We want to add a stovetop pressure cooker for families who cook beans, stews and tough cuts several times a week, on gas or electric plates. Plan on 200,000 a year. It should cook 4 litres of food at a time while filled no more than two thirds, at 115 °C or hotter at sea level. Empty, keep it under 2.5 kg. The pot can be 260 mm across at most, so the next burner stays usable. The whole thing has to fit in 460 mm of length and 280 mm of height, measured over everything that sticks out. Some people hang it on a wall hook up to 10 mm thick. Sales wants it copper-coloured outside, with bare metal inside.

Safety comes first. Nobody may be able to open it at cooking pressure, even with a 500 N push on the lid. One scrap of food mustn't block the steam outlet. If the outlet blocks anyway, the cooker must let go by itself at between 1.5 and 3 times its working pressure, greasy or clean, and the cook should be able to put it right by hand. Closing it shouldn't take more than 200 N from one hand. A full pot gets lifted with two bare hands: allow 70 N on one and 40 N on the other. The lid's seal and whatever sets the pressure must come off without tools for washing.

We're an ordinary cookware maker: presses, spinning, machining, welding, polishing, enamelling, painting and moulding in house or nearby, and the usual suppliers of castings, forgings, springs, wire parts, glass, rubber and fasteners.

---

## What the steam and the hands ask

Saturated steam at 115 °C is about 68 kPa above the atmosphere. I set 80 kPa, which gives 117 °C. With the outlet blocked, the release must then come between 120 and 240 kPa.

Four litres at two thirds full needs 6 litres to the brim. A pot 180 mm across would be about 250 mm deep inside, and about 320 mm high with lid and valve. At 230 mm across and 188 mm high, the pot holds about 7.1 litres and the cooker stands 249 mm high.

Two 144 mm handles would make 518 mm. So one handle is long and the other projects 36.5 mm.

## Choosing what holds the pressure

| Question | Chosen | Alternative | Why it loses |
|---|---|---|---|
| Lid | Oval, closes from inside | Outer lid on lugs | Steam pushes it off with 3.3 kN at 80 kPa (π × 115² × 0.08); if its interlock fails it can open at full pressure, where steam itself holds the inner lid shut |
| First seal | Springy lever | Bridge and screw | Stiff: its pull fades as the gasket settles |
| Pot | Drawn aluminium, 3 mm | Cast aluminium, 4.5 mm | Pot grows from 1.5 to 2.2 kg, the cooker to 2.8 kg |
| Pressure | Loose weight | Spring valve | The closing force is only 0.77 N; a spring that relaxes by 10% loses 8 kPa |
| Blocked outlet | Rubber plug that pops out | Fusible plug | Spent once melted; the cook needs a new one |

## Getting a lid in that cannot come out

The mouth is 196 by 172 mm and the lid 213.4 by 187.3 mm. Its short axis passes the mouth's long axis with 8.7 mm to spare, so it dips in crosswise and turns straight. It then overlaps the mouth by at least 7.6 mm.

At 80 kPa steam lifts it with 2.1 kN (π × 98 × 86 × 0.08). A push at one edge needs half of that, about 1.06 kN, to tilt it.

The gasket's lip is squeezed by 1.3 of 9.15 mm. After another 0.6 mm the lid's flared rim meets the shoulder and takes the steam's force off the lip.

## A lever that is also the spring

The lever is clamped to the lid at the vent, rests on a post on the long handle, and is held down at its tip by a wire loop. The arms are about 105 mm to the vent and 128 mm to the loop. With the vent in the lid's middle the first would be 123 mm, and the lid would get less lift from the same loop.

The strip is 20 by 2.28 mm. Its tip moves 128² × 233 / (3 × 200,000 × 19.8) = 0.32 mm per newton. Latched, it is bent 8°, or 18 mm: 55 N on the loop and about 65 N on the lid. If the gasket settles by 1 mm, the loop loses only about 4 N.

Stress over the post is 55 × 128 / 17.3 = 410 MPa. Squeezed until the grip meets the handle, with about 230 N at mid-grip, it is 230 × 76 / 17.3 = 1,010 MPa. That calls for hardened 420 steel, which yields near 1,350 MPa at 50 HRC. Fatigue from daily squeezing, above all at the stud holes, has still to be worked out before release.

A 1.5 mm deep bed in the lid keeps the lever in line with the oval.

## Weight, vent and plug

The weight's cone rests on a 3.5 mm bore: 78 g × 9.81 / 9.62 mm² = 80 kPa. It lifts 1.8 mm before a wire clip catches under the tube's head; a firm pull takes it off. The nut under the lid has three 3 mm inlets. With one blocked, 14.1 mm² remains for a bore of 9.6 mm².

The safety plug's bead hooks behind a hanging lip in its seat, both barbed at 30°. Steam must fold the rubber to free it, so grease matters little. Once out, it leaves a 6 mm throat, three times the vent's area.

Loose, the plug would fly off hot, so a silicone tether ties its neck to the vent tube, under the weight. The tether's hole has 1 mm of play on the neck: it is still slack when the bead lets go, and stretches by only about 0.5 mm until the plug's foot clears the seat.

## Handles that carry the latch

A full squeeze loads the long handle more than lifting does: about 230 N up at 85 mm from the wall and 400 N down on the post at 8.5 mm, or 16 N·m. The handle's top edge bears on the wall 20 mm above the screw, which sees about 800 N. Two 4 mm rivets share it: 400 / 12.6 = 32 MPa.

## Pieces and how they are made

At 200,000 a year each piece can have its own tools.

| Piece | Material | Process and what it asks |
|---|---|---|
| Body | Aluminium 3003-H14 | Drawn in three steps, wall annealed after the first, shoulder rolled in, mouth sheared; generous radii |
| Lid | Aluminium 3003-H14 | Drawn, gutter and bed struck, oval trimmed; open shapes without undercuts |
| Lever | Stainless 420 | Progressive die, then hardened; bend radius 1.5 thicknesses |
| Loop, retainer clip | Stainless 304, 301 | Wire former; bends in one plane |
| Brackets | Aluminium A380 | Die-cast, drilled, tapped; draft |
| Two handles | Phenolic | Pressed, with slides; draft, cored underneath |
| Grip, weight cap | PA6-GF30 | Injection moulded, heat-staked; even walls |
| Vent tube, vent nut | Stainless 304, aluminium 6061-T6 | Turned from hexagon bar |
| Weight core | Brass C360, nickel-plated | Turned, slotted, drilled |
| Sealing pin | Stainless 304 | Cold-headed, cone ground, riveted in |
| Gasket, tether | Silicone, 50 Shore A | Moulded; small undercuts that strip out |
| Plug seat, plug | Silicone, 48 ± 3 Shore A | Moulded; small undercuts that strip out, the plug's neck in a split mould |
| Vent washer | Silicone | Die-cut |

Pot and lid are painted outside only; two rings are turned through the pot's paint. Rivets, M5 screws and wave washers are bought.

## Putting it together

1. Rivet the brackets to the pot; push on the handles and screw them tight.
2. Hook the loop into the lever's tip, lay the grip over both and stake it.
3. Press the gasket into the lid. Lay the lever in its bed, pass the vent tube through both, and tighten the nut on its washer.
4. Fit the plug seat, then the wetted plug. Stretch the tether over the plug's head and the vent tube.
5. Rivet the pin into the core, slide on the clip, press on and stake the cap, and weigh the result.
6. Put the lid in, latch it, add the weight, and test with water and steam.

## Against the brief

| Target | Verdict |
|---|---|
| 4 litres at two thirds | Met: 4.7 |
| 115 °C | Met by calculation: 117 °C |
| 2.5 kg | Met: about 2.1 kg |
| 260 across, 460 long, 280 high | Met: 230, 415, 249 mm |
| 10 mm hook | Met with the lid off: hole 29 by 13 mm. Latched, the grip covers it |
| Copper outside, bare inside | Drawn so: copper paint outside, aluminium inside. That the paint lasts over a flame isn't shown; its kind must be chosen and tried |
| Gas or electric plates | To be tested: the pot stands on its rim, over a hollow of 1.5 mm cold and about 0.4 mm at 80 kPa, which slows heating on a flat plate |
| 500 N push at cooking pressure | Met: 1.06 kN at the worst edge |
| One scrap in the outlet | Not shown: two inlets remain, but a scrap that passes one can lodge under the cone, which opens by only 0.9 mm (1.8 × sin 30°). Finer and more inlets, or a higher lift, must be worked out |
| Release at 120 to 240 kPa | To be tested: estimated at 165, and 145 to 188 with plug and seat at 45 to 51 Shore A. With every size at its worst, 125 to 218 by proportion, which leaves some room for hardening with age. Silicone of 50 ± 5 could reach 255 and miss the top, so plug and seat are held to 48 ± 3, which will cost more |
| Put right by hand | To be tested: estimated thumb force 20 to 45 N |
| Closing under 200 N | To be tested: about 140 N at mid-grip |
| 70 N and 40 N, bare hands | To be tested: rivet stress is low, but hot phenolic and surface temperature need trying |
| Seal and weight off without tools | Met: one peels out, the other pulls off |

Weak spots, all still open:

- At 5 kPa of leftover pressure, about 66 N at the lid's edge opens it. The cook must wait until the steam has gone. To enforce that, the lid needs two catches on opposite sides, since it would tilt past one, that steam holds out over the pot's rim until the pressure has gone; the pressure at which they draw back has to be tested, and they add two holes to seal and keep clean. For now this need is missed: the model below lacks these catches, and its release waits until their place, springs and seals are worked out.
- The plug's ageing is not in the estimate. At 218 kPa steam pulls the tether with 6.2 N, or 1.2 MPa in its 5 mm² strap, but the jerk comes on top; and if the cook leaves the tether off after washing, the plug flies off loose. A blow-out test, with aged plugs too, must settle hardness, lip thickness and the tether's strength.
- The base is dished 1.5 mm and flattens by an estimated 1.1 mm at 80 kPa. It may begin to yield locally near 205 kPa, before the hardest plugs release; the lasting bulge should stay under 0.1 mm at 220 kPa. A stiffer base, or a plug that always lets go sooner, has to be settled first.
- The vent nut is bare aluminium. Salty food can corrode it against the stainless tube, so it needs a coating or another metal.

design.py (build123d, millimetres) builds the pieces and their assembly, and ends with product, the parts list, where each made piece names the folder of its shop programs.

FILE: design.py
"""Inner-lid aluminium pressure cooker, 7 litres, 80 kPa."""
from functools import cache
from math import radians, tan

from build123d import *


UP = (Align.CENTER, Align.CENTER, Align.MIN)
DOWN = (Align.CENTER, Align.CENTER, Align.MAX)
DRAFT, CORE_DRAFT = 1.5, 0.5

# Body
BODY_R, BODY_H, BASE_FILLET, SHOULDER_FILLET = 115, 188, 16, 8
BODY_T = 3.04  # stock sheet
BASE_DISH = 1.5  # 80 kPa presses the base out by 1.1, so the pot stays on its rim
MOUTH_A, MOUTH_B = 98, 86  # half axes; both edges are broken, and drawn sharp
RING_Z, RING_D, RING_DEPTH = (37, 55), 2, 0.3  # two rings cut into the wall on the lathe

# Lid: a round section stretched to the mouth's oval; z = 0 on its crown
LID_Z, LID_GAP, CROWN_R, DOME_RISE, DOME_FILLET = 208.5, 0.8, 30, 13, 7
BED_DEPTH, BED_L, BED_PLAY, BED_SLOPE = 1.5, 45, 0.2, 30  # the lever lies in a bed in the crown, which keeps it in line with the oval
LID_T = 2.28  # stock sheet
MOUTH_R = (MOUTH_A + MOUTH_B) / 2
OVAL = (MOUTH_A / MOUTH_R, MOUTH_B / MOUTH_R, 1)
LID_R = MOUTH_R - LID_GAP
GUTTER_W, RIM_WALL, RIM_R = 5.5, 1, 1.2  # under pressure the flared rim bears on the shoulder and spares the gasket's lip
GASKET_D, GASKET_STRETCH, GASKET_SQUEEZE = 6.2, 0.5, 1.3  # silicone, 50 Shore A; drawn as moulded, so far into lid and shoulder
LIP_FLOOR, LIP_H, LIP_ROOT, LIP_TIP, LIP_LEAN = 1.8, 6.4, 2, 1, 3.2
GUTTER_R = LID_R + GUTTER_W / 2
GUTTER_Z = BODY_H - BODY_T + GASKET_SQUEEZE - LIP_H - LID_Z
VENT_X, PLUG_AT = -18, (3, -49)

# Handle brackets: heights count from the wall
BRACKET_T, BRACKET_W, BRACKET_L, BRACKET_H, BRACKET_BOSS, BRACKET_FILLET, CAST_DRAFT = 2.9, 14, 33, 9, 11.5, 0.8, 3
RIVET_D, RIVET_PITCH, RIVET_GRIP, RIVET_HEAD_D, RIVET_HEAD_H = 4, 21, 6, 7, 2.4  # DIN 660 4 x 12 before setting; drawn as set, and named by their grip
RIVET_HOLE = 4.1  # setting swells the rivets until they fill their holes steam-tight; they are drawn unswollen
SCREW_D, SCREW_L, SCREW_HOLE, SCREW_SEAT, SCREW_HEAD_D, SCREW_HEAD_H = 5, 12, 5.5, 13, 9.5, 3.7  # ISO 7045 M5
WAVE_BORE, WAVE_D, WAVE_T = 5.3, 10, 0.5  # DIN 137 M5, pressed flat
POCKET_PLAY, ROOM_DEPTH, ROOM_CORNER = 0.5, 21, 2

# Long handle: x = 0 on the wall, z = 0 on its screw
LONG_Z, LONG_L, LONG_W, LONG_WAIST, LONG_FLANK_R, LONG_CORNER, LONG_PARTING, LONG_EDGE = 152, 144, 33, 30, 2500, 13, 12, 3
LONG_TOP, LONG_SLOPE, LONG_LEAN = 20, 1.5, 7  # above the parting seam the flanks lean in
LONG_BELLY, BELLY_RADII = [(-3, -20), (16, -20), (52, -0.5), (119, -3), (134, 4.5), (139, 1), (148, 1)], (40, 55, 35, 6, 4)
CATCH_ARC, CATCH_FLANK = 130, 25  # the notch lies plumb under the loop's pivot, behind a tooth whose flank draws the wire home
PAD_END, PAD_W, PAD_H, PAD_CORNER = 134, 22, 1.5, 9.5
HANG_X, HANG_L, HANG_W = 103, 29, 13
HUMP_END, HUMP_W, HUMP_H, HUMP_CORNER = 25, 24, 3.5, 4
POST_X, POST_FOOT, POST_T, POST_W, POST_DRAFT, POST_FLUTE, POST_BLEND, EAR_H = 8.5, 16, 7.5, 28, 1, 2, 3, 1.5
LONG_ROOMS = (82, 20, 15), (LONG_L + 3, 9, 3.4)  # a hollow and a way for the screwdriver

# Helper handle: x = 0 on the wall, z = 0 on its screw
HELPER_Z, HELPER_L, HELPER_W, HELPER_CORNER, HELPER_PARTING, HELPER_EDGE = 157.5, 36.5, 48, 13, 1, 3
HELPER_LEDGE, HELPER_BELLY, HELPER_DRAFT = 5.5, (-20.5, -12.5), 6
THUMB_L, THUMB_W, THUMB_CORNER, THUMB_H = 36, 41, 13, 8
BOSS_L, BOSS_R, BOSS_TOP, BOSS_EDGE = 8.5, 11, 21, 7
FINGER_ROOM = 30, 32, 5.8
WELL_D, SHROUD_W, SHROUD_CORNER = 10.6, 16, 5  # the hot screw lies deep in a well, walled off from the fingertips

# Lever: x = 0 on the vent, z = 0 in its bed. Latched, it pulls about 55 N on the loop and lifts the lid with 65 N
LEVER_W, LEVER_T, LEVER_NOSE, LEVER_FLAT, LEVER_SPAN, LEVER_ARM, LEVER_PLAY = 20, 2.28, 14, 14, 93, 117, 0.6
BOW, BOW_R = 8, 70  # the strip springs along its whole length, and is drawn with one bow over the post
RISE, RISE_FREE = 0.5, 2.5  # the free lever rises further beside the vent, which makes up for the span's bending and keeps the lid level
HOOK_R, HOOK_LEG, HOOK_W, HOOK_CORNER, NECK_X, NECK_L, NECK_R = 3.5, 2.3, 15, 1.5, 2, 6, 3

# Travels in degrees: the grip frees the loop, then meets the handle; the loop swings from handle to grip; the lid sinks into the pot
RELEASE, SQUEEZE, SWING, DROP = 2, 8.9, [-10.5, 255.5], 34

# Loop and grip: the origin is the loop's pivot
WIRE_D, LOOP_W, LOOP_H, LOOP_R = 3, 36, 41, 4.5
LOOP_GAP = 0.5
GRIP_ENDS, GRIP_W, GRIP_CORNER, GRIP_EDGE = (-11, 116), 26, 10, 3
GRIP_BOTTOM, GRIP_TOP, GRIP_SWELL, SWELL_L, NOTCH_W, NOTCH_MOUTH = -5.5, 3.2, 6.8, 28, 3.4, 7
GRIP_WALL, RIB_T, RIB_PITCH = 2.4, 1.4, 11
STUD_X, STUD_D, STUD_HOLE, STUD_HEAD_D, STUD_HEAD_H = (32, 92), 4, 4.4, 6.5, 1.5

# Vent tube and weight: z = 0 on top of the lever. 78 g on a seat of 3.5 mm holds 80 kPa
VENT_HEX, VENT_HEX_H = 15, 5
VENT_D, VENT_BORE, SEAT_Z, WAIST_D, WAIST_Z, TAPER_L = 8, 3.5, 24, 6, (12.5, 14), 2.75
COLLAR_D, COLLAR_L, VENT_PLAY = 10, 2, 0.2  # the collar stands in the lever, the shank in the lid
THREAD_D, THREAD_PITCH, FOOT_L, THREAD_CHAMFER = 8, 1.25, 16, 0.9  # M8
SHANK_L, RELIEF_W, RELIEF_D = 4.3, 2.5, 6.2  # the thread runs out in a relief, so the nut can pass the lid's underside by 1.4
WASHER_D, WASHER_BORE, WASHER_T = 13.5, 5.8, 1.5  # it also hugs the relief, against steam that creeps along the thread
NUT_HEX, NUT_L, RECESS_D, RECESS_DEPTH, NUT_THREAD, NUT_DRILL, NUT_DEPTH = 19, 21, 16.5, 1.2, 13.5, 6.8, 18.5
INLET_D, INLET_Z, CHAMFER = 3, 16.5, 0.5
CORE_D, CORE_Z, SPIGOT_D, CORE_TOP, CORE_BORE, EXIT_D, EXIT_Z = 22, (7, 28.5), 14, 35, 8.4, 3, 24.5
RETAINER_WIRE, RETAINER_GAP, RETAINER_LEGS, RETAINER_Z, SLOT_W = 1, 6.8, (-10.5, 9), 13.2, 1.2
RETAINER_R = (RETAINER_GAP + RETAINER_WIRE) / 2
PIN_D, PIN_HOLE, PIN_COLLAR, PIN_HEAD_D, PIN_HEAD_H, PIN_TIP_D, PIN_CONE = 4, 4.1, 6, 6, 1.5, 1.5, 30
CAP_Z, CAP_H, CAP_D, CAP_TOP_D, CAP_CROWN, CAP_EDGE = 7, 31.5, 37, 31, 1.2, 3
FACETS, FACET_Z, FACET_LEAN, CAP_HOLES, CAP_HOLE_D, CAP_HOLE_Z, CAP_TURN = 8, 19, 8.5, 4, 4.5, 19, 11
CAP_WALL, CAP_CEILING, SLEEVE_T, CAP_TIGHT = 2.6, 37, 1.7, 0.1
REBATE_D, REBATE_H = 19.6, 2
CAP_RIBS, CAP_RIB_T, CAP_RIB_R, LUG_L, LUG_H = 4, 1.4, 11.4, 1.5, 1.5  # the ribs' ends are staked under the core
LIFT, PULL_OFF = 1.8, 20  # steam lifts the weight as far as its retainer; a pull of 7 N takes it off

# Safety plug: z = 0 on the dome. Plug and seat are silicone, 48 ± 3 Shore A. The bead is barbed behind the seat's hanging lip, so grease can't
# let it slip: steam must roll the lip up and fold the bead down, at about 165 kPa, greasy or dry (145 to 188 from 45 to 51 Shore A)
SEAT_D, SEAT_H, SEAT_TOP_D, PLUG_D, PLUG_TOP = 21, 4, 13.5, 11.5, 8.5
PLUG_NECK = (4.4, 6.2)  # the tether's groove, as wide as the stem
PLUG_HOLE, SEAT_WAIST, SEAT_BARB, SEAT_FOOT, SEAT_BORE, SEAT_FLOOR, SEAT_NIP = 12, 12.6, 15, -4.5, 9.6, 2.5, 0.3
THROAT_D, THROAT_L, PLUG_STEM, BEAD_D, BEAD_LAND, PLUG_FOOT, BLOW_OUT = 6, 2.5, 6.4, 8.5, 0.8, -2.3, 15
BARB_ANGLE, BARB_R, BARB_PLAY = 30, 0.25, 0.5  # of lip and bead alike; the play lets them spring clear as the wetted plug is thumbed in
TETHER_W, TETHER_T, TETHER_RINGS, TETHER_GRIP, TETHER_PLAY = 5, 1.2, (20, 13.4), 0.4, 1  # tight on the vent tube, slack on the plug until its bead is free

# Places
ON_LID = Pos(0, 0, LID_Z)
ON_BED = Pos(VENT_X, 0, -BED_DEPTH)
ON_LEVER = ON_LID * ON_BED
ON_VENT = ON_LEVER * Pos(0, 0, LEVER_T)
UNDER_LID = ON_LEVER * Pos(0, 0, -LID_T)
ON_WEIGHT = ON_VENT * Rot(0, 0, CAP_TURN)
SPAN = Pos(-LEVER_FLAT, 0, BOW_R + LEVER_T) * Rot(0, RISE, 0) * Pos(0, 0, -BOW_R - LEVER_T)
ARM = SPAN * Pos(-LEVER_SPAN, 0, -BOW_R) * Rot(0, -BOW, 0) * Pos(-LEVER_ARM, 0, BOW_R + LEVER_T + WIRE_D / 2)
FULCRUM_Z = ON_LEVER.position.Z + (BODY_R + POST_X + VENT_X - LEVER_FLAT) * tan(radians(RISE))
ON_GRIP = ON_LEVER * ARM
ON_LOOP = Pos(ON_GRIP.position)
ON_LONG = Rot(0, 0, 180) * Pos(BODY_R, 0, LONG_Z)
ON_HELPER = Pos(BODY_R, 0, HELPER_Z)
MOUNTS = [handle * Rot(0, 90, 0) for handle in (ON_LONG, ON_HELPER)]
RIVETS = [mount * Pos(side * RIVET_PITCH / 2, 0, BRACKET_T) for mount in MOUNTS for side in (-1, 1)]


def turned(*points):
    """A half section of (r, z) points, revolved about z."""
    with BuildPart() as part:
        with BuildSketch(Plane.XZ):
            Polygon(*points, align=None)
        revolve(axis=Axis.Z)
    return part.part


def oval(section):
    """A half section, revolved and stretched to the shape of the mouth."""
    with BuildPart() as part:
        with BuildSketch(Plane.XZ):
            add(section)
        revolve(axis=Axis.Z)
        scale(by=OVAL, about=(0, 0, 0))
    return part.part


def drafted(plan, parting, up, down):
    """A handle's plan, drafted up and down from its parting line."""
    with BuildPart() as part:
        extrude(Pos(0, 0, parting) * plan, -BRACKET_L, taper=down)
        extrude(Pos(0, 0, parting) * plan, LONG_TOP, taper=up)
    return part.part


def cushion(length, width, high, corner, edge):
    """A raised pad with a round edge, from x = 0 outward."""
    with BuildPart() as pad:
        with BuildSketch():
            RectangleRounded(length, width, corner, align=(Align.MIN, Align.CENTER))
        extrude(amount=high, taper=2 * DRAFT)
        fillet(pad.edges().group_by(Axis.Z)[-1], edge)
    return pad.part


def sharp_edges(part):
    def sharp(edge):
        a, b = (face.normal_at(edge @ 0.5) for face in part.faces() if edge in face.edges())
        return a.get_angle(b) > 30
    return part.edges().filter_by(sharp)


def base_line(inset):
    """The dished base and its corner, outside (0) or inside (BODY_T)."""
    with BuildLine() as line:
        TangentArc((0, BASE_DISH + inset), (BODY_R - BASE_FILLET, inset), tangent=(1, 0))
        CenterArc((BODY_R - BASE_FILLET, BASE_FILLET), BASE_FILLET - inset, -90, 90)
    return line.wire()


def make_body():
    with BuildPart() as body:
        with BuildSketch(Plane.XZ):
            for inset, mode in ((0, Mode.ADD), (BODY_T, Mode.SUBTRACT)):
                with BuildSketch(mode=mode) as half:
                    r, top = BODY_R - inset, BODY_H - inset
                    with BuildLine():
                        add(base_line(inset))
                        Polyline((r, BASE_FILLET), (r, top), (0, top), (0, BASE_DISH + inset))
                    make_face()
                    fillet(half.vertices().sort_by_distance((r, top))[0], SHOULDER_FILLET - inset)
            with Locations([(BODY_R - RING_DEPTH + RING_D / 2, z) for z in RING_Z]):
                Circle(RING_D / 2, mode=Mode.SUBTRACT)
        revolve(axis=Axis.Z)
        with BuildSketch(Plane.XY.offset(BODY_H)):
            Ellipse(MOUTH_A, MOUTH_B)
        extrude(amount=-BODY_T, mode=Mode.SUBTRACT)
        with Locations(RIVETS):
            Cylinder(RIVET_HOLE / 2, 2 * RIVET_GRIP, align=DOWN, mode=Mode.SUBTRACT)
    return body.part


def lid_line(inset):
    """Crown, dome, wall, gutter and flared rim of the lid's top face (0) or underside (LID_T)."""
    dome_r = ((LID_R - CROWN_R) ** 2 + DOME_RISE ** 2) / (2 * DOME_RISE)
    wall = LID_R - inset
    edge = (wall, ((dome_r - inset) ** 2 - (wall - CROWN_R) ** 2) ** 0.5 - dome_r)
    with BuildLine() as line:
        crown = Line((0, -inset), (CROWN_R, -inset))
        TangentArc(crown @ 1, edge, tangent=(1, 0))
        Line(edge, (wall, GUTTER_Z))
        gutter = CenterArc((GUTTER_R, GUTTER_Z), GUTTER_W / 2 + inset, 180, 180)
        rim = PolarLine(gutter @ 1, RIM_WALL, 90)
        JernArc(rim @ 1, rim % 1, RIM_R + LID_T - inset, -90)
        fillet(line.vertices().sort_by_distance(edge)[0], DOME_FILLET - inset)
    return line.wire()


@cache
def lid_shell():
    with BuildSketch() as section:
        with BuildLine() as outline:
            add([lid_line(0), lid_line(LID_T)])
            Line((0, 0), (0, -LID_T))
            Line(*outline.vertices().group_by(Axis.X)[-1])
        make_face()
    return oval(section.sketch)


def lever_bed(inset):
    """The lever's bed, as it is sunk into the lid's top face (0) or stands out of its underside (LID_T)."""
    grow = BED_PLAY / 2 + inset * tan(radians(BED_SLOPE))
    with BuildPart() as bed:
        with BuildSketch(ON_BED * Pos(0, 0, -inset)):
            Rectangle(BED_L, LEVER_W + 2 * grow, align=(Align.MAX, Align.CENTER))
            Circle(LEVER_NOSE + grow)
            Rectangle(2 * BED_L, LEVER_W + 2 * grow, mode=Mode.INTERSECT)
        extrude(amount=LID_T, taper=-BED_SLOPE)
    return bed.part


def plug_place():
    point, normal = lid_shell().find_intersection_points(Axis((*PLUG_AT, 1), (0, 0, -1)))[0]
    return Plane(point, z_dir=normal).location


def make_lid():
    with BuildPart() as lid:
        add(lever_bed(LID_T))
        add(Pos(0, 0, -2) * lid_shell(), mode=Mode.INTERSECT)
        add(lid_shell())
        add(lever_bed(0), mode=Mode.SUBTRACT)
        with Locations(ON_BED):
            Hole((THREAD_D + VENT_PLAY) / 2)
        with Locations(plug_place()):
            Cylinder(PLUG_HOLE / 2, 4 * LID_T, mode=Mode.SUBTRACT)
    return lid.part


def make_gasket():
    """A round foot, which the gutter's walls pinch whether it is cold or hot, and a lip.
    The lever can bend the lip; it leans toward the steam, which then presses it home."""
    r = GASKET_D / 2
    with BuildSketch() as section:
        with Locations((0, r - GUTTER_W / 2)):
            Circle(r)
        split(bisect_by=Plane.ZX.offset(LIP_FLOOR), keep=Keep.BOTTOM)
        heel = section.vertices().group_by(Axis.Y)[-1].sort_by(Axis.X)[0].center()
        Polygon(heel, heel + (LIP_ROOT, 0), (LIP_LEAN + LIP_TIP - r, LIP_H), (LIP_LEAN - r, LIP_H), align=None)
        fillet(section.vertices().filter_by_position(Axis.X, 1 - r, r).filter_by_position(Axis.Y, LIP_FLOOR - 0.1, LIP_H), 0.4)
    return oval(Pos(GUTTER_R - GASKET_STRETCH, 0) * section.sketch)


def make_bracket(drilled=True):
    with BuildPart() as bracket:
        with BuildSketch():
            SlotOverall(BRACKET_L, BRACKET_W)
        extrude(amount=BRACKET_T, taper=CAST_DRAFT, both=True)
        with BuildSketch(Plane.XY.offset(BRACKET_T)):
            Circle(BRACKET_BOSS / 2)
        extrude(amount=BRACKET_H - BRACKET_T, taper=CAST_DRAFT)
        fillet(bracket.faces().filter_by(Plane.XY).sort_by(Axis.Z)[-2].inner_wires().edges(), BRACKET_FILLET)
        with Locations((0, 0, -BODY_R)):
            Cylinder(BODY_R, 2 * BRACKET_L, rotation=(0, 90, 0), mode=Mode.SUBTRACT)
        if drilled:
            Hole(SCREW_D / 2)  # tapped M5
            with GridLocations(RIVET_PITCH, 0, 2, 1):
                Hole(RIVET_HOLE / 2)
    return bracket.part


def handle_seat():
    """What a handle's root leaves free: the pot, the bracket and the screw."""
    with BuildPart() as seat:
        with BuildSketch(Plane.YZ.offset(BRACKET_T + RIVET_HEAD_H + POCKET_PLAY)):
            SlotOverall(BRACKET_L + POCKET_PLAY, BRACKET_W + POCKET_PLAY, rotation=90)
        with BuildSketch(Plane.YZ.offset(BRACKET_H)):
            Circle((BRACKET_BOSS + POCKET_PLAY) / 2)
        extrude(amount=-BRACKET_H, taper=-1)
        with Locations(Plane.YZ):
            Cylinder(SCREW_HOLE / 2, SCREW_SEAT, align=UP)
        with Locations((-BODY_R, 0)):
            Cylinder(BODY_R, 1.5 * BRACKET_L, rotation=(0, 0, 180))
        Box(*[2 * BRACKET_L] * 3, mode=Mode.INTERSECT)
    return seat.part


def coring(*rooms):
    """Rooms (end, width, ceiling) under a handle, which run outward from the screw's seat."""
    with BuildPart() as core:
        for end, width, ceiling in rooms:
            start = SCREW_SEAT + ceiling * tan(radians(CORE_DRAFT))
            with BuildSketch(Pos((start + end) / 2, 0, ceiling)):
                RectangleRounded(end - start, width, ROOM_CORNER)
            extrude(amount=-ceiling - ROOM_DEPTH, taper=-CORE_DRAFT)
    return core.part

def make_long_handle():
    top = Pos(0, 0, LONG_TOP) * Rot(0, LONG_SLOPE, 0)
    fulcrum = FULCRUM_Z - LONG_Z
    catch = (ON_LONG.inverse() * ON_LOOP * Pos(0, 0, -LOOP_H)).position
    with BuildSketch() as plan:
        with Locations((LONG_L, 0)):
            Rectangle(LONG_L + POST_T, LONG_W, align=(Align.MAX, Align.CENTER))
        with Locations([(LONG_L / 2, side * (LONG_WAIST / 2 + LONG_FLANK_R)) for side in (1, -1)]):
            Circle(LONG_FLANK_R, mode=Mode.SUBTRACT)
        fillet(plan.vertices().group_by(Axis.X)[-1], LONG_CORNER)
    with BuildPart() as handle:
        add(drafted(plan.sketch, LONG_PARTING, LONG_LEAN, DRAFT))
        with BuildSketch(Plane.XZ):
            with BuildLine():
                FilletPolyline(LONG_BELLY, radius=BELLY_RADII)
                Polyline(LONG_BELLY[-1], (LONG_BELLY[-1][0], fulcrum), (LONG_BELLY[0][0], fulcrum), LONG_BELLY[0])
            make_face()
        extrude(amount=LONG_W, both=True, mode=Mode.INTERSECT)
        split(bisect_by=Plane(top), keep=Keep.BOTTOM)
        fillet(sharp_edges(handle.part).filter_by_position(Axis.X, 0, LONG_L), LONG_EDGE)
        for end, width, high, corner in ((PAD_END, PAD_W, PAD_H, PAD_CORNER), (HUMP_END, HUMP_W, HUMP_H, HUMP_CORNER)):
            add(top * Pos(POST_X, 0, -0.5) * cushion(end - POST_X, width, high + 0.5, corner, min(high, LONG_EDGE)))
        with BuildSketch(Plane.XZ):  # blends at the post's foot
            with Locations((POST_X, LONG_TOP - 0.5)):
                Rectangle(POST_T + 2 * POST_BLEND - 0.5, POST_BLEND, align=(Align.CENTER, Align.MIN))
                with Locations([(side * (POST_T / 2 + POST_BLEND - 0.25), POST_BLEND + 0.1) for side in (1, -1)]):
                    Circle(POST_BLEND, mode=Mode.SUBTRACT)
        extrude(amount=LONG_WAIST / 2 - LONG_EDGE + 0.4, both=True)
        with BuildSketch(Pos(POST_X, 0, POST_FOOT)):  # fulcrum post
            RectangleRounded(POST_T, POST_W, 1.5)
            with Locations((-POST_T / 2, 0)):
                Rectangle(2 * POST_FLUTE, LEVER_W - 3, mode=Mode.SUBTRACT)
        extrude(amount=fulcrum + EAR_H - POST_FOOT, taper=POST_DRAFT)
        with BuildSketch(Pos(POST_X, 0, fulcrum)):
            Rectangle(2 * POST_T, LEVER_W + LEVER_PLAY)
        extrude(amount=2 * EAR_H, taper=-15, mode=Mode.SUBTRACT)
        for z, grow in ((-5, 0.5), (LONG_PARTING, 0), (LONG_TOP, 0.5)):  # hanging hole
            with BuildSketch(Pos(HANG_X, 0, z)):
                Ellipse(HANG_L / 2 + grow, HANG_W / 2 + grow)
        loft(ruled=True, mode=Mode.SUBTRACT)
        with BuildSketch(Plane.XZ):  # notch for the loop
            with BuildLine():
                eye = CenterArc((catch.X, catch.Z - (NOTCH_W - WIRE_D) / 2), NOTCH_W / 2, 90 - CATCH_ARC / 2, CATCH_ARC)
                flank = PolarLine(eye @ 0, LONG_CORNER, -CATCH_FLANK)
                Polyline(flank @ 1, eye @ 1 - (0, LONG_CORNER), eye @ 1)
            make_face()
        extrude(amount=LONG_W, both=True, mode=Mode.SUBTRACT)
        add([coring(*LONG_ROOMS), handle_seat()], mode=Mode.SUBTRACT)
    return handle.part


def finger_room():
    """The room under the helper handle, round the shroud over its screw."""
    with BuildPart() as room:
        add(coring(FINGER_ROOM))
        with BuildSketch(Plane.YZ) as shroud:
            Trapezoid(SHROUD_W, SHROUD_W, 90 + DRAFT)
            fillet(shroud.vertices().group_by(Axis.Y)[0], SHROUD_CORNER)
        extrude(amount=HELPER_L, mode=Mode.SUBTRACT)
    return room.part


def screw_well():
    with BuildPart() as well:
        with BuildSketch(Plane.YZ.offset(SCREW_SEAT)):
            Circle(WELL_D / 2)
        extrude(amount=1.5 * HELPER_L, taper=-CORE_DRAFT)
    return well.part

def make_helper_handle():
    root = -4
    with BuildSketch() as plan:
        RectangleRounded(2 * HELPER_L, HELPER_W, HELPER_CORNER)
    with BuildPart() as handle:
        add(drafted(plan.sketch, HELPER_PARTING, HELPER_DRAFT, HELPER_DRAFT))
        with BuildSketch(Plane.XZ):
            Polygon((root, HELPER_BELLY[0]), (HELPER_L + 1, HELPER_BELLY[1]), (HELPER_L + 1, HELPER_LEDGE), (root, HELPER_LEDGE), align=None)
        extrude(amount=HELPER_W, both=True, mode=Mode.INTERSECT)
        fillet(sharp_edges(handle.part).filter_by_position(Axis.X, 0, LONG_L), HELPER_EDGE)
        add(Pos(-THUMB_L / 2, 0, HELPER_PARTING + 1) * cushion(1.5 * THUMB_L, THUMB_W, THUMB_H, THUMB_CORNER, HELPER_EDGE))
        with BuildPart() as boss:  # covers the bracket's upper foot
            with BuildSketch(Plane.YZ.offset(root)):
                with Locations((0, BOSS_TOP - BOSS_R)):
                    Circle(BOSS_R)
            extrude(amount=2 * BOSS_L)
            split(bisect_by=Plane(Pos(BOSS_L, 0, BOSS_TOP) * Rot(0, 85, 0)), keep=Keep.BOTTOM)
            fillet(boss.faces().sort_by(Axis.X)[-1].edges(), BOSS_EDGE)
        add([finger_room(), screw_well(), handle_seat()], mode=Mode.SUBTRACT)
    return handle.part


def make_lever():
    side, neck = LEVER_W / 2, HOOK_W / 2
    with BuildPart() as lever:
        with BuildSketch(Plane.XZ):
            with BuildLine():
                flat = Line((0, 0), (-LEVER_FLAT, 0))
                rise = JernArc(flat @ 1, flat % 1, BOW_R + LEVER_T, -RISE)
                span = PolarLine(rise @ 1, LEVER_SPAN, direction=rise % 1)
                bow = JernArc(span @ 1, span % 1, BOW_R, BOW)
                arm = PolarLine(bow @ 1, LEVER_ARM, direction=bow % 1)
                hook = JernArc(arm @ 1, arm % 1, HOOK_R + LEVER_T, -90)
                PolarLine(hook @ 1, HOOK_LEG, direction=hook % 1)
                offset(amount=LEVER_T, side=Side.RIGHT)
            make_face()
        extrude(amount=LEVER_W, both=True)
        with BuildSketch(ARM) as plan:  # the tip narrows to the hook
            Polygon((-LEVER_W, 0), (2 * LEVER_ARM + LEVER_W, 0), (2 * LEVER_ARM + LEVER_W, side), (NECK_X + NECK_L, side), (NECK_X, neck), (-LEVER_W, neck), align=None)
            mirror(about=Plane.XZ)
            fillet(plan.vertices().filter_by_position(Axis.X, 0, LEVER_W), NECK_R)
        extrude(amount=LEVER_W, both=True, mode=Mode.INTERSECT)
        fillet(lever.edges().filter_by(Axis(Plane(ARM).origin, Plane(ARM).x_dir)).sort_by(Axis.X)[:2], HOOK_CORNER)
        with BuildSketch():  # the nose is an arc about the vent
            Circle(LEVER_NOSE)
            Rectangle(LEVER_W, LEVER_W, align=(Align.MIN, Align.CENTER), mode=Mode.INTERSECT)
        extrude(amount=LEVER_T)
        Hole((COLLAR_D + VENT_PLAY) / 2)
        with Locations([ARM * Pos(x, 0) for x in STUD_X]):
            Hole(STUD_HOLE / 2)
    return lever.part


def grip_form(inset):
    """The grip's outside (0) or the room inside it (GRIP_WALL)."""
    tip, end = GRIP_ENDS
    with BuildPart() as form:
        with BuildSketch(Pos((tip + end) / 2, 0, GRIP_BOTTOM)) as plan:
            Rectangle(end - tip - 2 * inset, GRIP_W - 2 * inset)
            fillet(plan.vertices().group_by(Axis.X)[0], GRIP_CORNER - inset)
            fillet(plan.vertices().group_by(Axis.X)[-1], GRIP_EDGE + 0.5 - inset)
        extrude(amount=GRIP_SWELL - GRIP_BOTTOM + 1, taper=DRAFT)
        with BuildSketch(Plane.XZ):
            with BuildLine():
                swell = Spline((-HOOK_R, GRIP_SWELL - inset), (SWELL_L, GRIP_TOP - inset), tangents=((1, 0), (1, 0)))
                Polyline(swell @ 1, (end + 1, GRIP_TOP - inset), (end + 1, GRIP_BOTTOM), (tip - 1, GRIP_BOTTOM), (tip - 1, GRIP_SWELL - inset), swell @ 0)
            make_face()
        extrude(amount=GRIP_W, both=True, mode=Mode.INTERSECT)
        fillet([edge for edge in sharp_edges(form.part) if edge.center().Z > 0], GRIP_EDGE - inset)
    return form.part


def grip_hollow():
    """The grip's room, with the lever's way in and the notches for the loop."""
    with BuildPart() as hollow:
        add(grip_form(GRIP_WALL))
        with BuildSketch(Pos(GRIP_ENDS[1], 0, -WIRE_D / 2)):
            Rectangle(4 * GRIP_WALL, LEVER_W + LEVER_PLAY)
        extrude(amount=GRIP_BOTTOM + WIRE_D / 2, taper=-DRAFT)
        with BuildSketch(Plane.XZ):
            with BuildLine():
                eye = CenterArc((0, 0), NOTCH_W / 2, 15, 150)
                Polyline(eye @ 1, (-NOTCH_MOUTH / 2, GRIP_BOTTOM), (NOTCH_MOUTH / 2, GRIP_BOTTOM), eye @ 0)
            make_face()
        extrude(amount=GRIP_W / 2 + 1, both=True)
    return hollow.part


def make_grip(staked=True):
    ceiling, under = GRIP_TOP - GRIP_WALL / 2, -WIRE_D / 2 - LEVER_T
    rib_end = GRIP_ENDS[1] - GRIP_WALL / 2
    with BuildPart() as grip:
        add(grip_form(0))
        add(grip_hollow(), mode=Mode.SUBTRACT)
        with BuildSketch(Pos((SWELL_L + rib_end) / 2, 0, -WIRE_D / 2)):  # ribs bear on the lever
            with GridLocations(0, RIB_PITCH, 1, 2):
                Rectangle(rib_end - SWELL_L, RIB_T)
        extrude(amount=ceiling + WIRE_D / 2, taper=-1)
        with Locations([(x, 0, under) for x in STUD_X]):
            Cylinder(STUD_D / 2, ceiling - under, align=UP)
            if staked:
                Cylinder(STUD_HEAD_D / 2, STUD_HEAD_H, align=DOWN)
            else:
                Cylinder(STUD_D / 2, STUD_HEAD_H * (STUD_HEAD_D / STUD_D) ** 2, align=DOWN)
    return grip.part


def make_loop():
    half, end = LOOP_W / 2, LOOP_GAP / 2
    with BuildPart() as loop:
        with BuildLine(Plane.YZ):
            FilletPolyline((end, -LOOP_H), (half, -LOOP_H), (half, 0), (-half, 0), (-half, -LOOP_H), (-end, -LOOP_H), radius=LOOP_R)
        with BuildSketch(Plane((0, end, -LOOP_H), z_dir=(0, 1, 0))):
            Circle(WIRE_D / 2)
        sweep()
    return loop.part


def stem_outline():
    """The vent tube above its hexagon, from the seat down: a head between two tapers of 20 degrees."""
    r, waist, (low, high) = VENT_D / 2, WAIST_D / 2, WAIST_Z
    return [(waist, SEAT_Z), (r, SEAT_Z - TAPER_L), (r, high + TAPER_L), (waist, high), (waist, low), (r, low - TAPER_L), (r, VENT_HEX_H)]


def make_vent_tube():
    with BuildPart() as tube:
        with BuildSketch():
            RegularPolygon(VENT_HEX / 2, 6, major_radius=False)
        extrude(amount=VENT_HEX_H)
        add(turned((0, SEAT_Z), *stem_outline(), (0, VENT_HEX_H)))
        Cylinder(COLLAR_D / 2, COLLAR_L, align=DOWN)
        Cylinder(THREAD_D / 2, FOOT_L, align=DOWN)
        with Locations((0, 0, -SHANK_L)):  # thread relief
            Cylinder(THREAD_D, RELIEF_W, align=DOWN, mode=Mode.SUBTRACT)
            Cylinder(RELIEF_D / 2, RELIEF_W, align=DOWN)
        chamfer(tube.edges().sort_by(Axis.Z)[0], THREAD_CHAMFER)
        Hole(VENT_BORE / 2)
    return tube.part


def make_vent_washer():
    with BuildPart() as washer:
        Cylinder(WASHER_D / 2, WASHER_T, align=UP)
        Hole(WASHER_BORE / 2)
    return washer.part


def make_vent_nut():
    with BuildPart() as nut:
        with BuildSketch():
            RegularPolygon(NUT_HEX / 2, 6, major_radius=False)
        extrude(amount=-NUT_L)
        r = NUT_HEX / 2 - CHAMFER
        add(turned((r, -NUT_L), (r + 3, -NUT_L), (r + 3, 3 - NUT_L)), mode=Mode.SUBTRACT)
        for d, depth in ((RECESS_D, RECESS_DEPTH), (THREAD_D, NUT_THREAD), (NUT_DRILL, NUT_DEPTH), (INLET_D, NUT_L)):
            Hole(d / 2, depth)
        with Locations(Pos(0, 0, -INLET_Z) * Rot(90, 0, 0)):
            Hole(INLET_D / 2)
    return nut.part


def make_weight_core():
    bottom, shoulder = CORE_Z
    with BuildPart() as core:
        add(turned((0, bottom), (REBATE_D / 2, bottom), (REBATE_D / 2, bottom + REBATE_H), (CORE_D / 2, bottom + REBATE_H),
                   (CORE_D / 2, shoulder), (SPIGOT_D / 2, shoulder), (SPIGOT_D / 2, CORE_TOP), (0, CORE_TOP)))
        rims = core.edges().filter_by(GeomType.CIRCLE)
        chamfer([rims.group_by(SortBy.RADIUS)[-1].sort_by(Axis.Z)[-1], rims.sort_by(Axis.Z)[-1]], CHAMFER)
        with Locations((0, 0, bottom)):
            Hole(CORE_BORE / 2, shoulder - bottom)
            Hole(PIN_HOLE / 2)
        with Locations([(0, side * (RETAINER_GAP + CORE_D) / 2, RETAINER_Z) for side in (1, -1)]):  # slots for the retainer's legs
            Box(CORE_D, CORE_D, SLOT_W, mode=Mode.SUBTRACT)
        with Locations([Pos(0, 0, EXIT_Z) * turn for turn in (Rot(90, 0, 0), Rot(0, 90, 0))]):
            Hole(EXIT_D / 2)
    return core.part


def pin_outline(shank):
    """The cone, which rests on the edge of the vent's bore, and the collar up to the shank."""
    def on_cone(across):
        return across / 2, SEAT_Z + (across - VENT_BORE) / 2 / tan(radians(PIN_CONE))
    tip = on_cone(PIN_TIP_D)
    return [(0, tip[1]), tip, on_cone(PIN_COLLAR), (PIN_COLLAR / 2, CORE_Z[1]), (shank / 2, CORE_Z[1])]


def make_sealing_pin():
    with BuildPart() as pin:
        add(turned(*pin_outline(PIN_HOLE), (PIN_HOLE / 2, CORE_TOP), (0, CORE_TOP)))
        with Locations((0, 0, CORE_TOP)):  # riveted over the core
            Cylinder(PIN_HEAD_D / 2, PIN_HEAD_H, align=UP)
        chamfer(pin.edges().sort_by(Axis.Z)[-1], CHAMFER)
    return pin.part


def make_retainer():
    """A hairpin, whose legs cross the core's bore under the vent tube's head."""
    heel, tip = RETAINER_LEGS
    with BuildPart() as clip:
        with BuildLine():
            leg = Line((tip, RETAINER_R), (heel, RETAINER_R))
            bow = JernArc(leg @ 1, leg % 1, RETAINER_R, 180)
            Line(bow @ 1, (tip, -RETAINER_R))
        with BuildSketch(Plane(leg @ 0, z_dir=leg % 0)):
            Circle(RETAINER_WIRE / 2)
        sweep()
    return clip.part


def cap_ribs():
    """The lower inner corner of each rib, between the steam holes."""
    return [Pos(0, 0, CORE_Z[0] + REBATE_H - LUG_H) * place for place in PolarLocations(CAP_RIB_R, CAP_RIBS, 180 / CAP_RIBS)]


def cap_hollow():
    """The room under the cap, round its ribs and the sleeve that grips the core."""
    bore, ceiling, shoulder = (SPIGOT_D - CAP_TIGHT) / 2, CAP_CEILING, CORE_Z[1]
    with BuildPart() as hollow:
        with BuildSketch(Plane.XZ) as section:
            Polygon((0, CAP_Z), (CAP_D / 2 - CAP_WALL, CAP_Z), (CAP_TOP_D / 2 - CAP_WALL, ceiling - 0.5), (bore + SLEEVE_T + 0.2, ceiling),
                    (bore + SLEEVE_T, shoulder), (bore, shoulder), (bore, ceiling), (0, ceiling), align=None)
            fillet([corner for corner in section.vertices() if corner.X > 0 and corner.Y > CORE_TOP], 1)
        revolve(axis=Axis.Z)
        with BuildSketch(*cap_ribs()):
            Rectangle(CAP_RIB_R, CAP_RIB_T, align=(Align.MIN, Align.CENTER))
        extrude(amount=CAP_H, taper=-CORE_DRAFT, mode=Mode.SUBTRACT)
    return hollow.part


def make_weight_cap(staked=True):
    top = CAP_Z + CAP_H
    facet_r = (CAP_D + (CAP_TOP_D - CAP_D) * (FACET_Z - CAP_Z) / CAP_H) / 2
    with BuildPart() as cap:
        with BuildSketch(Plane.XZ) as section:
            with BuildLine():
                crown = TangentArc((0, top + CAP_CROWN), (CAP_TOP_D / 2, top), tangent=(1, 0))
                Polyline(crown @ 1, (CAP_D / 2, CAP_Z), (0, CAP_Z), crown @ 0)
            make_face()
            fillet(section.vertices().sort_by_distance(crown @ 1)[0], CAP_EDGE)
        revolve(axis=Axis.Z)
        with PolarLocations(facet_r, FACETS):
            with Locations(Pos(0, 0, FACET_Z) * Rot(0, -FACET_LEAN, 0)):
                Box(CAP_D, CAP_D, 2 * CAP_H, align=(Align.MIN, Align.CENTER, Align.CENTER), mode=Mode.SUBTRACT)
        add(cap_hollow(), mode=Mode.SUBTRACT)
        with Locations([rib * (Pos(0.1 - LUG_L, 0) if staked else Pos(0, 0, -LUG_H)) for rib in cap_ribs()]):
            Box(LUG_L, CAP_RIB_T, LUG_H, align=(Align.MIN, Align.CENTER, Align.MIN))
        with PolarLocations(CAP_D / 2, CAP_HOLES):
            with Locations(Pos(0, 0, CAP_HOLE_Z) * Rot(0, 90, 0)):
                Hole(CAP_HOLE_D / 2, 2 * CAP_WALL)
    return cap.part


def make_plug_seat():
    bore, waist, barb, recess, under = SEAT_BORE / 2, SEAT_WAIST / 2, SEAT_BARB / 2, PLUG_D / 2 + 0.5, SEAT_NIP - LID_T
    throat, lip = THROAT_D / 2, SEAT_FLOOR - THROAT_L
    root = lip + (bore - throat) * tan(radians(BARB_ANGLE))
    with BuildPart() as seat:
        with BuildSketch(Plane.XZ) as section:
            with BuildLine():
                flank = RadiusArc((SEAT_TOP_D / 2, SEAT_H), (SEAT_D / 2, SEAT_NIP), 2 * SEAT_H)
                Polyline(flank @ 1, (SEAT_D / 2, -SEAT_NIP), (waist, -SEAT_NIP), (waist, under), (barb, under), (barb, under - 1), (bore + 1, SEAT_FOOT),
                         (bore, SEAT_FOOT), (bore, root), (throat, lip), (throat, SEAT_FLOOR), (recess, SEAT_FLOOR), (recess, SEAT_H), flank @ 0)
            make_face()
            fillet(section.vertices().sort_by_distance((throat, lip))[0], BARB_R)
        revolve(axis=Axis.Z)
    return seat.part


def make_safety_plug():
    stem, bead, root = PLUG_STEM / 2, BEAD_D / 2, SEAT_FLOOR - THROAT_L - BARB_PLAY
    crest = root + (bead - stem) * tan(radians(BARB_ANGLE))
    with BuildPart() as plug:
        with BuildSketch(Plane.XZ) as section:
            with BuildLine():
                crown = TangentArc((0, PLUG_TOP), (PLUG_D / 2, PLUG_TOP - 1), tangent=(1, 0))
                Polyline(crown @ 1, (PLUG_D / 2, PLUG_NECK[1]), (stem, PLUG_NECK[1]), (stem, PLUG_NECK[0]), (PLUG_D / 2, PLUG_NECK[0]),
                         (PLUG_D / 2, SEAT_FLOOR), (stem, SEAT_FLOOR), (stem, root), (bead, crest),
                         (bead, crest - BEAD_LAND), (stem - 1, PLUG_FOOT), (0, PLUG_FOOT), crown @ 0)
            make_face()
            fillet(section.vertices().sort_by_distance(crown @ 1)[0], 1)
            fillet(section.vertices().sort_by_distance((bead, crest))[0], BARB_R)
        revolve(axis=Axis.Z)
    return plug.part


def make_tether():
    """A strap from the vent tube, where the weight keeps it, to the plug's neck; drawn at rest in the lid's place."""
    vent = ON_BED * Pos(0, 0, LEVER_T + VENT_HEX_H)
    plug = plug_place() * Pos(0, 0, (sum(PLUG_NECK) - TETHER_T) / 2)

    def strap_end(ring, other, r):
        toward = (ring.inverse() * other).position
        return (ring * Pos(Vector(toward.X, toward.Y).normalized() * r) * Pos(0, 0, TETHER_T / 2)).position

    start = strap_end(vent, plug, TETHER_RINGS[0] / 2 - 1)
    run = strap_end(plug, vent, TETHER_RINGS[1] / 2 - 1.2) - start
    with BuildPart() as tether:
        for ring, across in zip((vent, plug), TETHER_RINGS):
            with BuildSketch(ring):
                Circle(across / 2)
            extrude(amount=TETHER_T)
        with BuildSketch(Plane(start, x_dir=run.cross(Vector(0, 0, 1)), z_dir=run)):
            Rectangle(TETHER_W, TETHER_T - 0.2)
        extrude(amount=run.length)
        for ring, bore in ((vent, VENT_D - TETHER_GRIP), (plug, PLUG_STEM + TETHER_PLAY)):
            with Locations(ring):
                Hole(bore / 2)
    return tether.part


def make_rivet():
    with BuildPart() as rivet:
        with BuildSketch(Plane.XZ):
            with BuildLine():
                r, head, high = RIVET_D / 2, RIVET_HEAD_D / 2, RIVET_HEAD_H
                outer = TangentArc((0, high), (head, 0), tangent=(1, 0))
                inner = TangentArc((0, -RIVET_GRIP - high), (head, -RIVET_GRIP), tangent=(1, 0))
                Polyline(outer @ 1, (r, 0), (r, -RIVET_GRIP), inner @ 1)
                Line(outer @ 0, inner @ 0)
            make_face()
        revolve(axis=Axis.Z)
    return rivet.part

def make_wave_washer():
    with BuildPart() as washer:
        Cylinder(WAVE_D / 2, WAVE_T, align=UP)
        Hole(WAVE_BORE / 2)
    return washer.part


def make_screw():
    with BuildPart() as screw:
        Cylinder(SCREW_HEAD_D / 2, SCREW_HEAD_H, align=UP)
        fillet(screw.edges().sort_by(Axis.Z)[-1], 2)
        with BuildSketch(screw.faces().sort_by(Axis.Z)[-1]):
            Rectangle(SCREW_D, 1)
            Rectangle(1, SCREW_D)
        extrude(amount=-2.5, mode=Mode.SUBTRACT)
        Cylinder(SCREW_D / 2, SCREW_L, align=DOWN)
    return screw.part


if __name__ == "__main__":
    bracket, rivet, wave_washer, screw = make_bracket(), make_rivet(), make_wave_washer(), make_screw()
    on_plug = ON_LID * plug_place()
    assembly = Compound(children=[
        Location() * make_body(),  # Body-1
        *[mount * bracket for mount in MOUNTS],  # Bracket
        *[place * rivet for place in RIVETS],  # Rivet
        ON_LONG * make_long_handle(),  # Long handle-1
        ON_HELPER * make_helper_handle(),  # Helper handle-1
        *[mount * Pos(0, 0, SCREW_SEAT) * wave_washer for mount in MOUNTS],  # Wave washer
        *[mount * Pos(0, 0, SCREW_SEAT + WAVE_T) * screw for mount in MOUNTS],  # Screw
        ON_LID * make_lid(),  # Lid-1
        ON_LID * Pos(0, 0, GUTTER_Z) * make_gasket(),  # Gasket-1
        ON_LEVER * make_lever(),  # Lever-1
        ON_GRIP * make_grip(),  # Grip-1
        ON_LOOP * make_loop(),  # Loop-1
        ON_VENT * make_vent_tube(),  # Vent tube-1
        UNDER_LID * Pos(0, 0, -RECESS_DEPTH) * make_vent_washer(),  # Vent washer-1
        UNDER_LID * make_vent_nut(),  # Vent nut-1
        ON_WEIGHT * make_weight_core(),  # Weight core-1
        ON_WEIGHT * make_sealing_pin(),  # Sealing pin-1
        ON_WEIGHT * Pos(0, 0, RETAINER_Z) * make_retainer(),  # Retainer-1
        ON_WEIGHT * make_weight_cap(),  # Weight cap-1
        on_plug * make_plug_seat(),  # Plug seat-1
        on_plug * make_safety_plug(),  # Safety plug-1
        ON_LID * make_tether(),  # Tether-1
    ])

    rock = [1.5 - BODY_R - POST_X, 0, BODY_H - BODY_T]  # the lever slips on the post as it rocks, so the lid turns about the level of the mouth
    plug_axis = list(Plane(on_plug).z_dir)
    COPPER, BLACK = "#a9644b paint", "#2c2d30 plastic"
    product = {
        "name": "Inner-lid pressure cooker, 7 litres",
        "yearly": 200000,
        "pieces": {
            "Body": {"folder": "body", "material": "aluminium 3003-H14", "finish": COPPER, "inside": "aluminium"},
            "Lid": {"folder": "lid", "material": "aluminium 3003-H14", "finish": COPPER, "inside": "aluminium"},
            "Gasket": {"folder": "gasket", "material": "silicone", "finish": "dark grey rubber"},
            "Bracket": {"folder": "bracket", "material": "aluminium A380", "finish": "aluminium"},
            "Long handle": {"folder": "long_handle", "material": "bakelite", "finish": BLACK},
            "Helper handle": {"folder": "helper_handle", "material": "bakelite", "finish": BLACK},
            "Lever": {"folder": "lever", "material": "stainless steel 420", "finish": "stainless steel"},
            "Grip": {"folder": "grip", "material": "PA6-GF30", "finish": BLACK, "set": True},
            "Loop": {"folder": "loop", "material": "stainless steel 304", "finish": "stainless steel"},
            "Vent tube": {"folder": "vent_tube", "material": "stainless steel 304", "finish": "stainless steel",
                          "threads": [{"male": True, "d": THREAD_D, "pitch": THREAD_PITCH, "from": [0, 0, -SHANK_L - RELIEF_W], "to": [0, 0, -FOOT_L]}]},
            "Vent washer": {"folder": "vent_washer", "material": "silicone", "finish": "white rubber"},
            "Vent nut": {"folder": "vent_nut", "material": "aluminium 6061-T6", "finish": "aluminium",
                         "threads": [{"male": False, "d": THREAD_D, "pitch": THREAD_PITCH, "from": [0, 0, -RECESS_DEPTH], "to": [0, 0, -NUT_THREAD]}]},
            "Weight core": {"folder": "weight_core", "material": "brass C360", "finish": "nickel"},
            "Sealing pin": {"folder": "sealing_pin", "material": "stainless steel 304", "finish": "stainless steel", "set": True},
            "Retainer": {"folder": "retainer", "material": "stainless spring steel 301", "finish": "stainless steel", "flexible": True},
            "Weight cap": {"folder": "weight_cap", "material": "PA6-GF30", "finish": BLACK, "set": True},
            "Plug seat": {"folder": "plug_seat", "material": "silicone", "finish": "#48484a plastic"},
            "Safety plug": {"folder": "safety_plug", "material": "silicone", "finish": "#ee4a32 plastic"},
            "Tether": {"folder": "tether", "material": "silicone", "finish": "dark grey rubber", "flexible": True},
            "Rivet": {"bought": f"RIVET {RIVET_D}x{RIVET_GRIP}", "material": "aluminium", "finish": "aluminium"},
            "Wave washer": {"bought": f"DIN137 M{SCREW_D}", "material": "stainless spring steel 301", "finish": "stainless steel"},
            "Screw": {"bought": f"ISO7045 M{SCREW_D}x{SCREW_L}", "material": "stainless steel 304", "finish": "stainless steel"},
        },
        "bodies": {
            "pot": ["Body-1"],
            "lid": ["Lid-1", "Gasket-1", "Vent tube-1", "Vent washer-1", "Vent nut-1", "Plug seat-1", "Tether-1"],
            "grip": ["Grip-1", "Lever-1"],
            "plug": ["Safety plug-1"],
            "loop": ["Loop-1"],
            "weight": ["Weight core-1", "Sealing pin-1", "Retainer-1", "Weight cap-1"],
        },
        "joins": [
            ["Grip-1", "Lever-1", "stake"],
            ["Gasket-1", "Lid-1", "press"],  # stretched on and thumbed into the gutter, and peeled off for washing
            ["Plug seat-1", "Lid-1", "snap"],
            ["Tether-1", "Vent tube-1", "press"],  # stretched on, and pulled off for washing
            ["Sealing pin-1", "Weight core-1", "stake"],
            ["Weight cap-1", "Weight core-1", "stake"],  # its sleeve is first pressed over a knurl, which is drawn smooth
        ],

        "joints": [
            # No pin: the lever lies on the post, and once unlatched the hand guides the lid, which comes out crosswise
            {"name": "open", "type": "hinge", "on": "pot", "moves": "lid", "at": rock, "axis": [0, 1, 0], "range": [0, DROP],
             "after": {"latch": 40}, "slack": True, "holds_by": ["Loop-1", "Long handle-1"]},
            # The whole lever bends; with the loop off, it also springs up by its bow and free rise
            {"name": "squeeze", "type": "hinge", "on": "lid", "moves": "grip", "at": [-BODY_R - POST_X - POST_T / 2, 0, FULCRUM_Z], "axis": [0, -1, 0],
             "range": [0, SQUEEZE], "flexes": "Lever-1"},
            # At 0 the lever's spring holds the loop in the handle's notch; elsewhere it swings freely
            {"name": "latch", "type": "hinge", "on": "grip", "moves": "loop", "at": list(ON_LOOP.position), "axis": [0, 1, 0], "range": SWING,
             "after": {"squeeze": RELEASE}, "slack": True, "holds_by": "hand"},
            {"name": "valve", "type": "turn-slide", "on": "lid", "moves": "weight", "at": list(ON_VENT.position), "axis": [0, 0, 1], "range": [0, PULL_OFF],
             "comes_out": True, "holds_by": "load"},
            # The plug takes the tether's end along, which is drawn at rest
            {"name": "relief", "type": "slide", "on": "lid", "moves": "plug", "at": list(on_plug.position), "axis": plug_axis, "range": [0, BLOW_OUT],
             "comes_out": True, "holds_by": ["Safety plug-1", "Plug seat-1"]},
        ],
        "springs": [{"copy": "Lever-1", "from": ["lid", list(ON_VENT.position)], "to": ["grip", list((ON_GRIP * Pos(0, 0, -WIRE_D / 2)).position)]}],
        "bends": [["Retainer-1", "Vent tube-1"], ["Tether-1", "Safety plug-1"]],
        "stops": [
            {"joint": "open", "at": 0, "between": ["Gasket-1", "Body-1"]},
            {"joint": "open", "at": DROP, "between": ["Lid-1", "Body-1"]},
            {"joint": "squeeze", "at": SQUEEZE, "between": ["Grip-1", "Long handle-1"]},
            {"joint": "latch", "at": SWING[0], "between": ["Loop-1", "Long handle-1"]},
            {"joint": "latch", "at": SWING[1], "between": ["Loop-1", "Grip-1"]},
            {"joint": "valve.slide", "at": 0, "between": ["Sealing pin-1", "Vent tube-1"]},
        ],
        "order": [
            {"put": ["Body-1"]},
            {"put": ["Bracket-1"], "from": [-1, 0, 0], "travel": 20},
            {"put": ["Bracket-2"], "from": [1, 0, 0], "travel": 20},
            {"put": ["Rivet-1", "Rivet-2"], "from": [1, 0, 0], "travel": 20},
            {"put": ["Rivet-3", "Rivet-4"], "from": [-1, 0, 0], "travel": 20},
            {"put": ["Long handle-1"], "from": [-1, 0, 0], "travel": 30},
            {"put": ["Wave washer-1"], "path": [[-20, 0, 0], [0, 0, -40]]},
            {"put": ["Screw-1"], "path": [[-20, 0, 0], [0, 0, -40]]},
            {"put": ["Helper handle-1"], "from": [1, 0, 0], "travel": 30},
            {"put": ["Wave washer-2"], "from": [1, 0, 0], "travel": 40},
            {"put": ["Screw-2"], "from": [1, 0, 0], "travel": 40},
            {"group": "lever", "steps": [
                {"put": ["Lever-1"]},
                {"put": ["Loop-1"], "path": [[0, 0, 15], [-30, 0, 0]]},
                {"put": ["Grip-1"], "from": list(Plane(ON_GRIP).z_dir), "travel": 30}]},
            {"group": "lid", "steps": [
                {"put": ["Lid-1"]},
                {"put": ["Gasket-1"], "from": [0, 0, 1], "travel": 40},
                {"put": ["@lever"], "from": [0, 0, 1], "travel": 30},
                {"put": ["Vent tube-1"], "from": [0, 0, 1], "travel": 30},
                {"put": ["Vent washer-1"], "from": [0, 0, -1], "travel": 40},
                {"put": ["Vent nut-1"], "from": [0, 0, -1], "travel": 40},
                {"put": ["Plug seat-1"], "from": plug_axis, "travel": 20},
                {"put": ["Safety plug-1"], "from": plug_axis, "travel": 20},
                {"put": ["Tether-1"], "from": [0, 0, 1], "travel": 30}]},
            {"put": ["@lid"], "turn": {"at": rock, "axis": [0, 1, 0], "angle": 28}, "lead": 4, "at": [0, 0, BODY_H],
             "path": [[0, 0, 1], [0, 30, 0], [0, 0, 35], [0, -25, 50], [0, 0, 100]]},
            {"group": "weight", "steps": [
                {"put": ["Weight core-1"]},
                {"put": ["Sealing pin-1"], "from": [0, 0, -1], "travel": 40},
                {"put": ["Retainer-1"], "from": list(-Plane(ON_WEIGHT).x_dir), "travel": 25},
                {"put": ["Weight cap-1"], "from": [0, 0, 1], "travel": 40}]},
            {"put": ["@weight"], "from": [0, 0, 1], "travel": 30},
        ],
        "carries": [{"on": ["Body-1"], "newtons": 48}],
        "spec": {
            "size": [415, 2 * BODY_R, 250], "grams": 2100,
            "loads": [{"in": "Body-1", "bar": 0.8}, {"on": "Long handle-1", "newtons": 70, "at": [-190, 0, LONG_Z]},
                      {"on": "Helper handle-1", "newtons": 40, "at": [140, 0, HELPER_Z + THUMB_H]}],
            "flows": [{"of": "steam", "bar": 0.8, "in": list((UNDER_LID * Pos(0, 0, 1 - NUT_L)).position), "out": list((ON_WEIGHT * Pos(CAP_D / 2 - CAP_WALL, 0, CAP_HOLE_Z + LIFT / 2)).position),
                       "open": {"valve.slide": LIFT}, "shut": {"valve.slide": 0}},
                      {"of": "steam", "bar": 1.65, "in": list((on_plug * Pos(0, 0, PLUG_FOOT - 1)).position), "out": list((on_plug * Pos(0, 0, SEAT_H - 1)).position),
                       "open": {"relief": BLOW_OUT}, "shut": {"relief": 0}}],
        },
        "show": [
            {"move": {"valve.slide": LIFT, "valve.turn": 180}, "seconds": 0.7},
            {"move": {"valve.slide": 0, "valve.turn": 360}, "seconds": 0.7},
            {"move": {"squeeze": RELEASE}, "seconds": 0.4},
            {"move": {"latch": 60}, "seconds": 0.6},
            {"move": {"open": DROP}, "seconds": 1.2},
            {"move": {"open": 0}, "seconds": 1.2},
            {"move": {"latch": 0}, "seconds": 0.6},
            {"move": {"squeeze": 0}, "seconds": 0.4},
        ],
    }
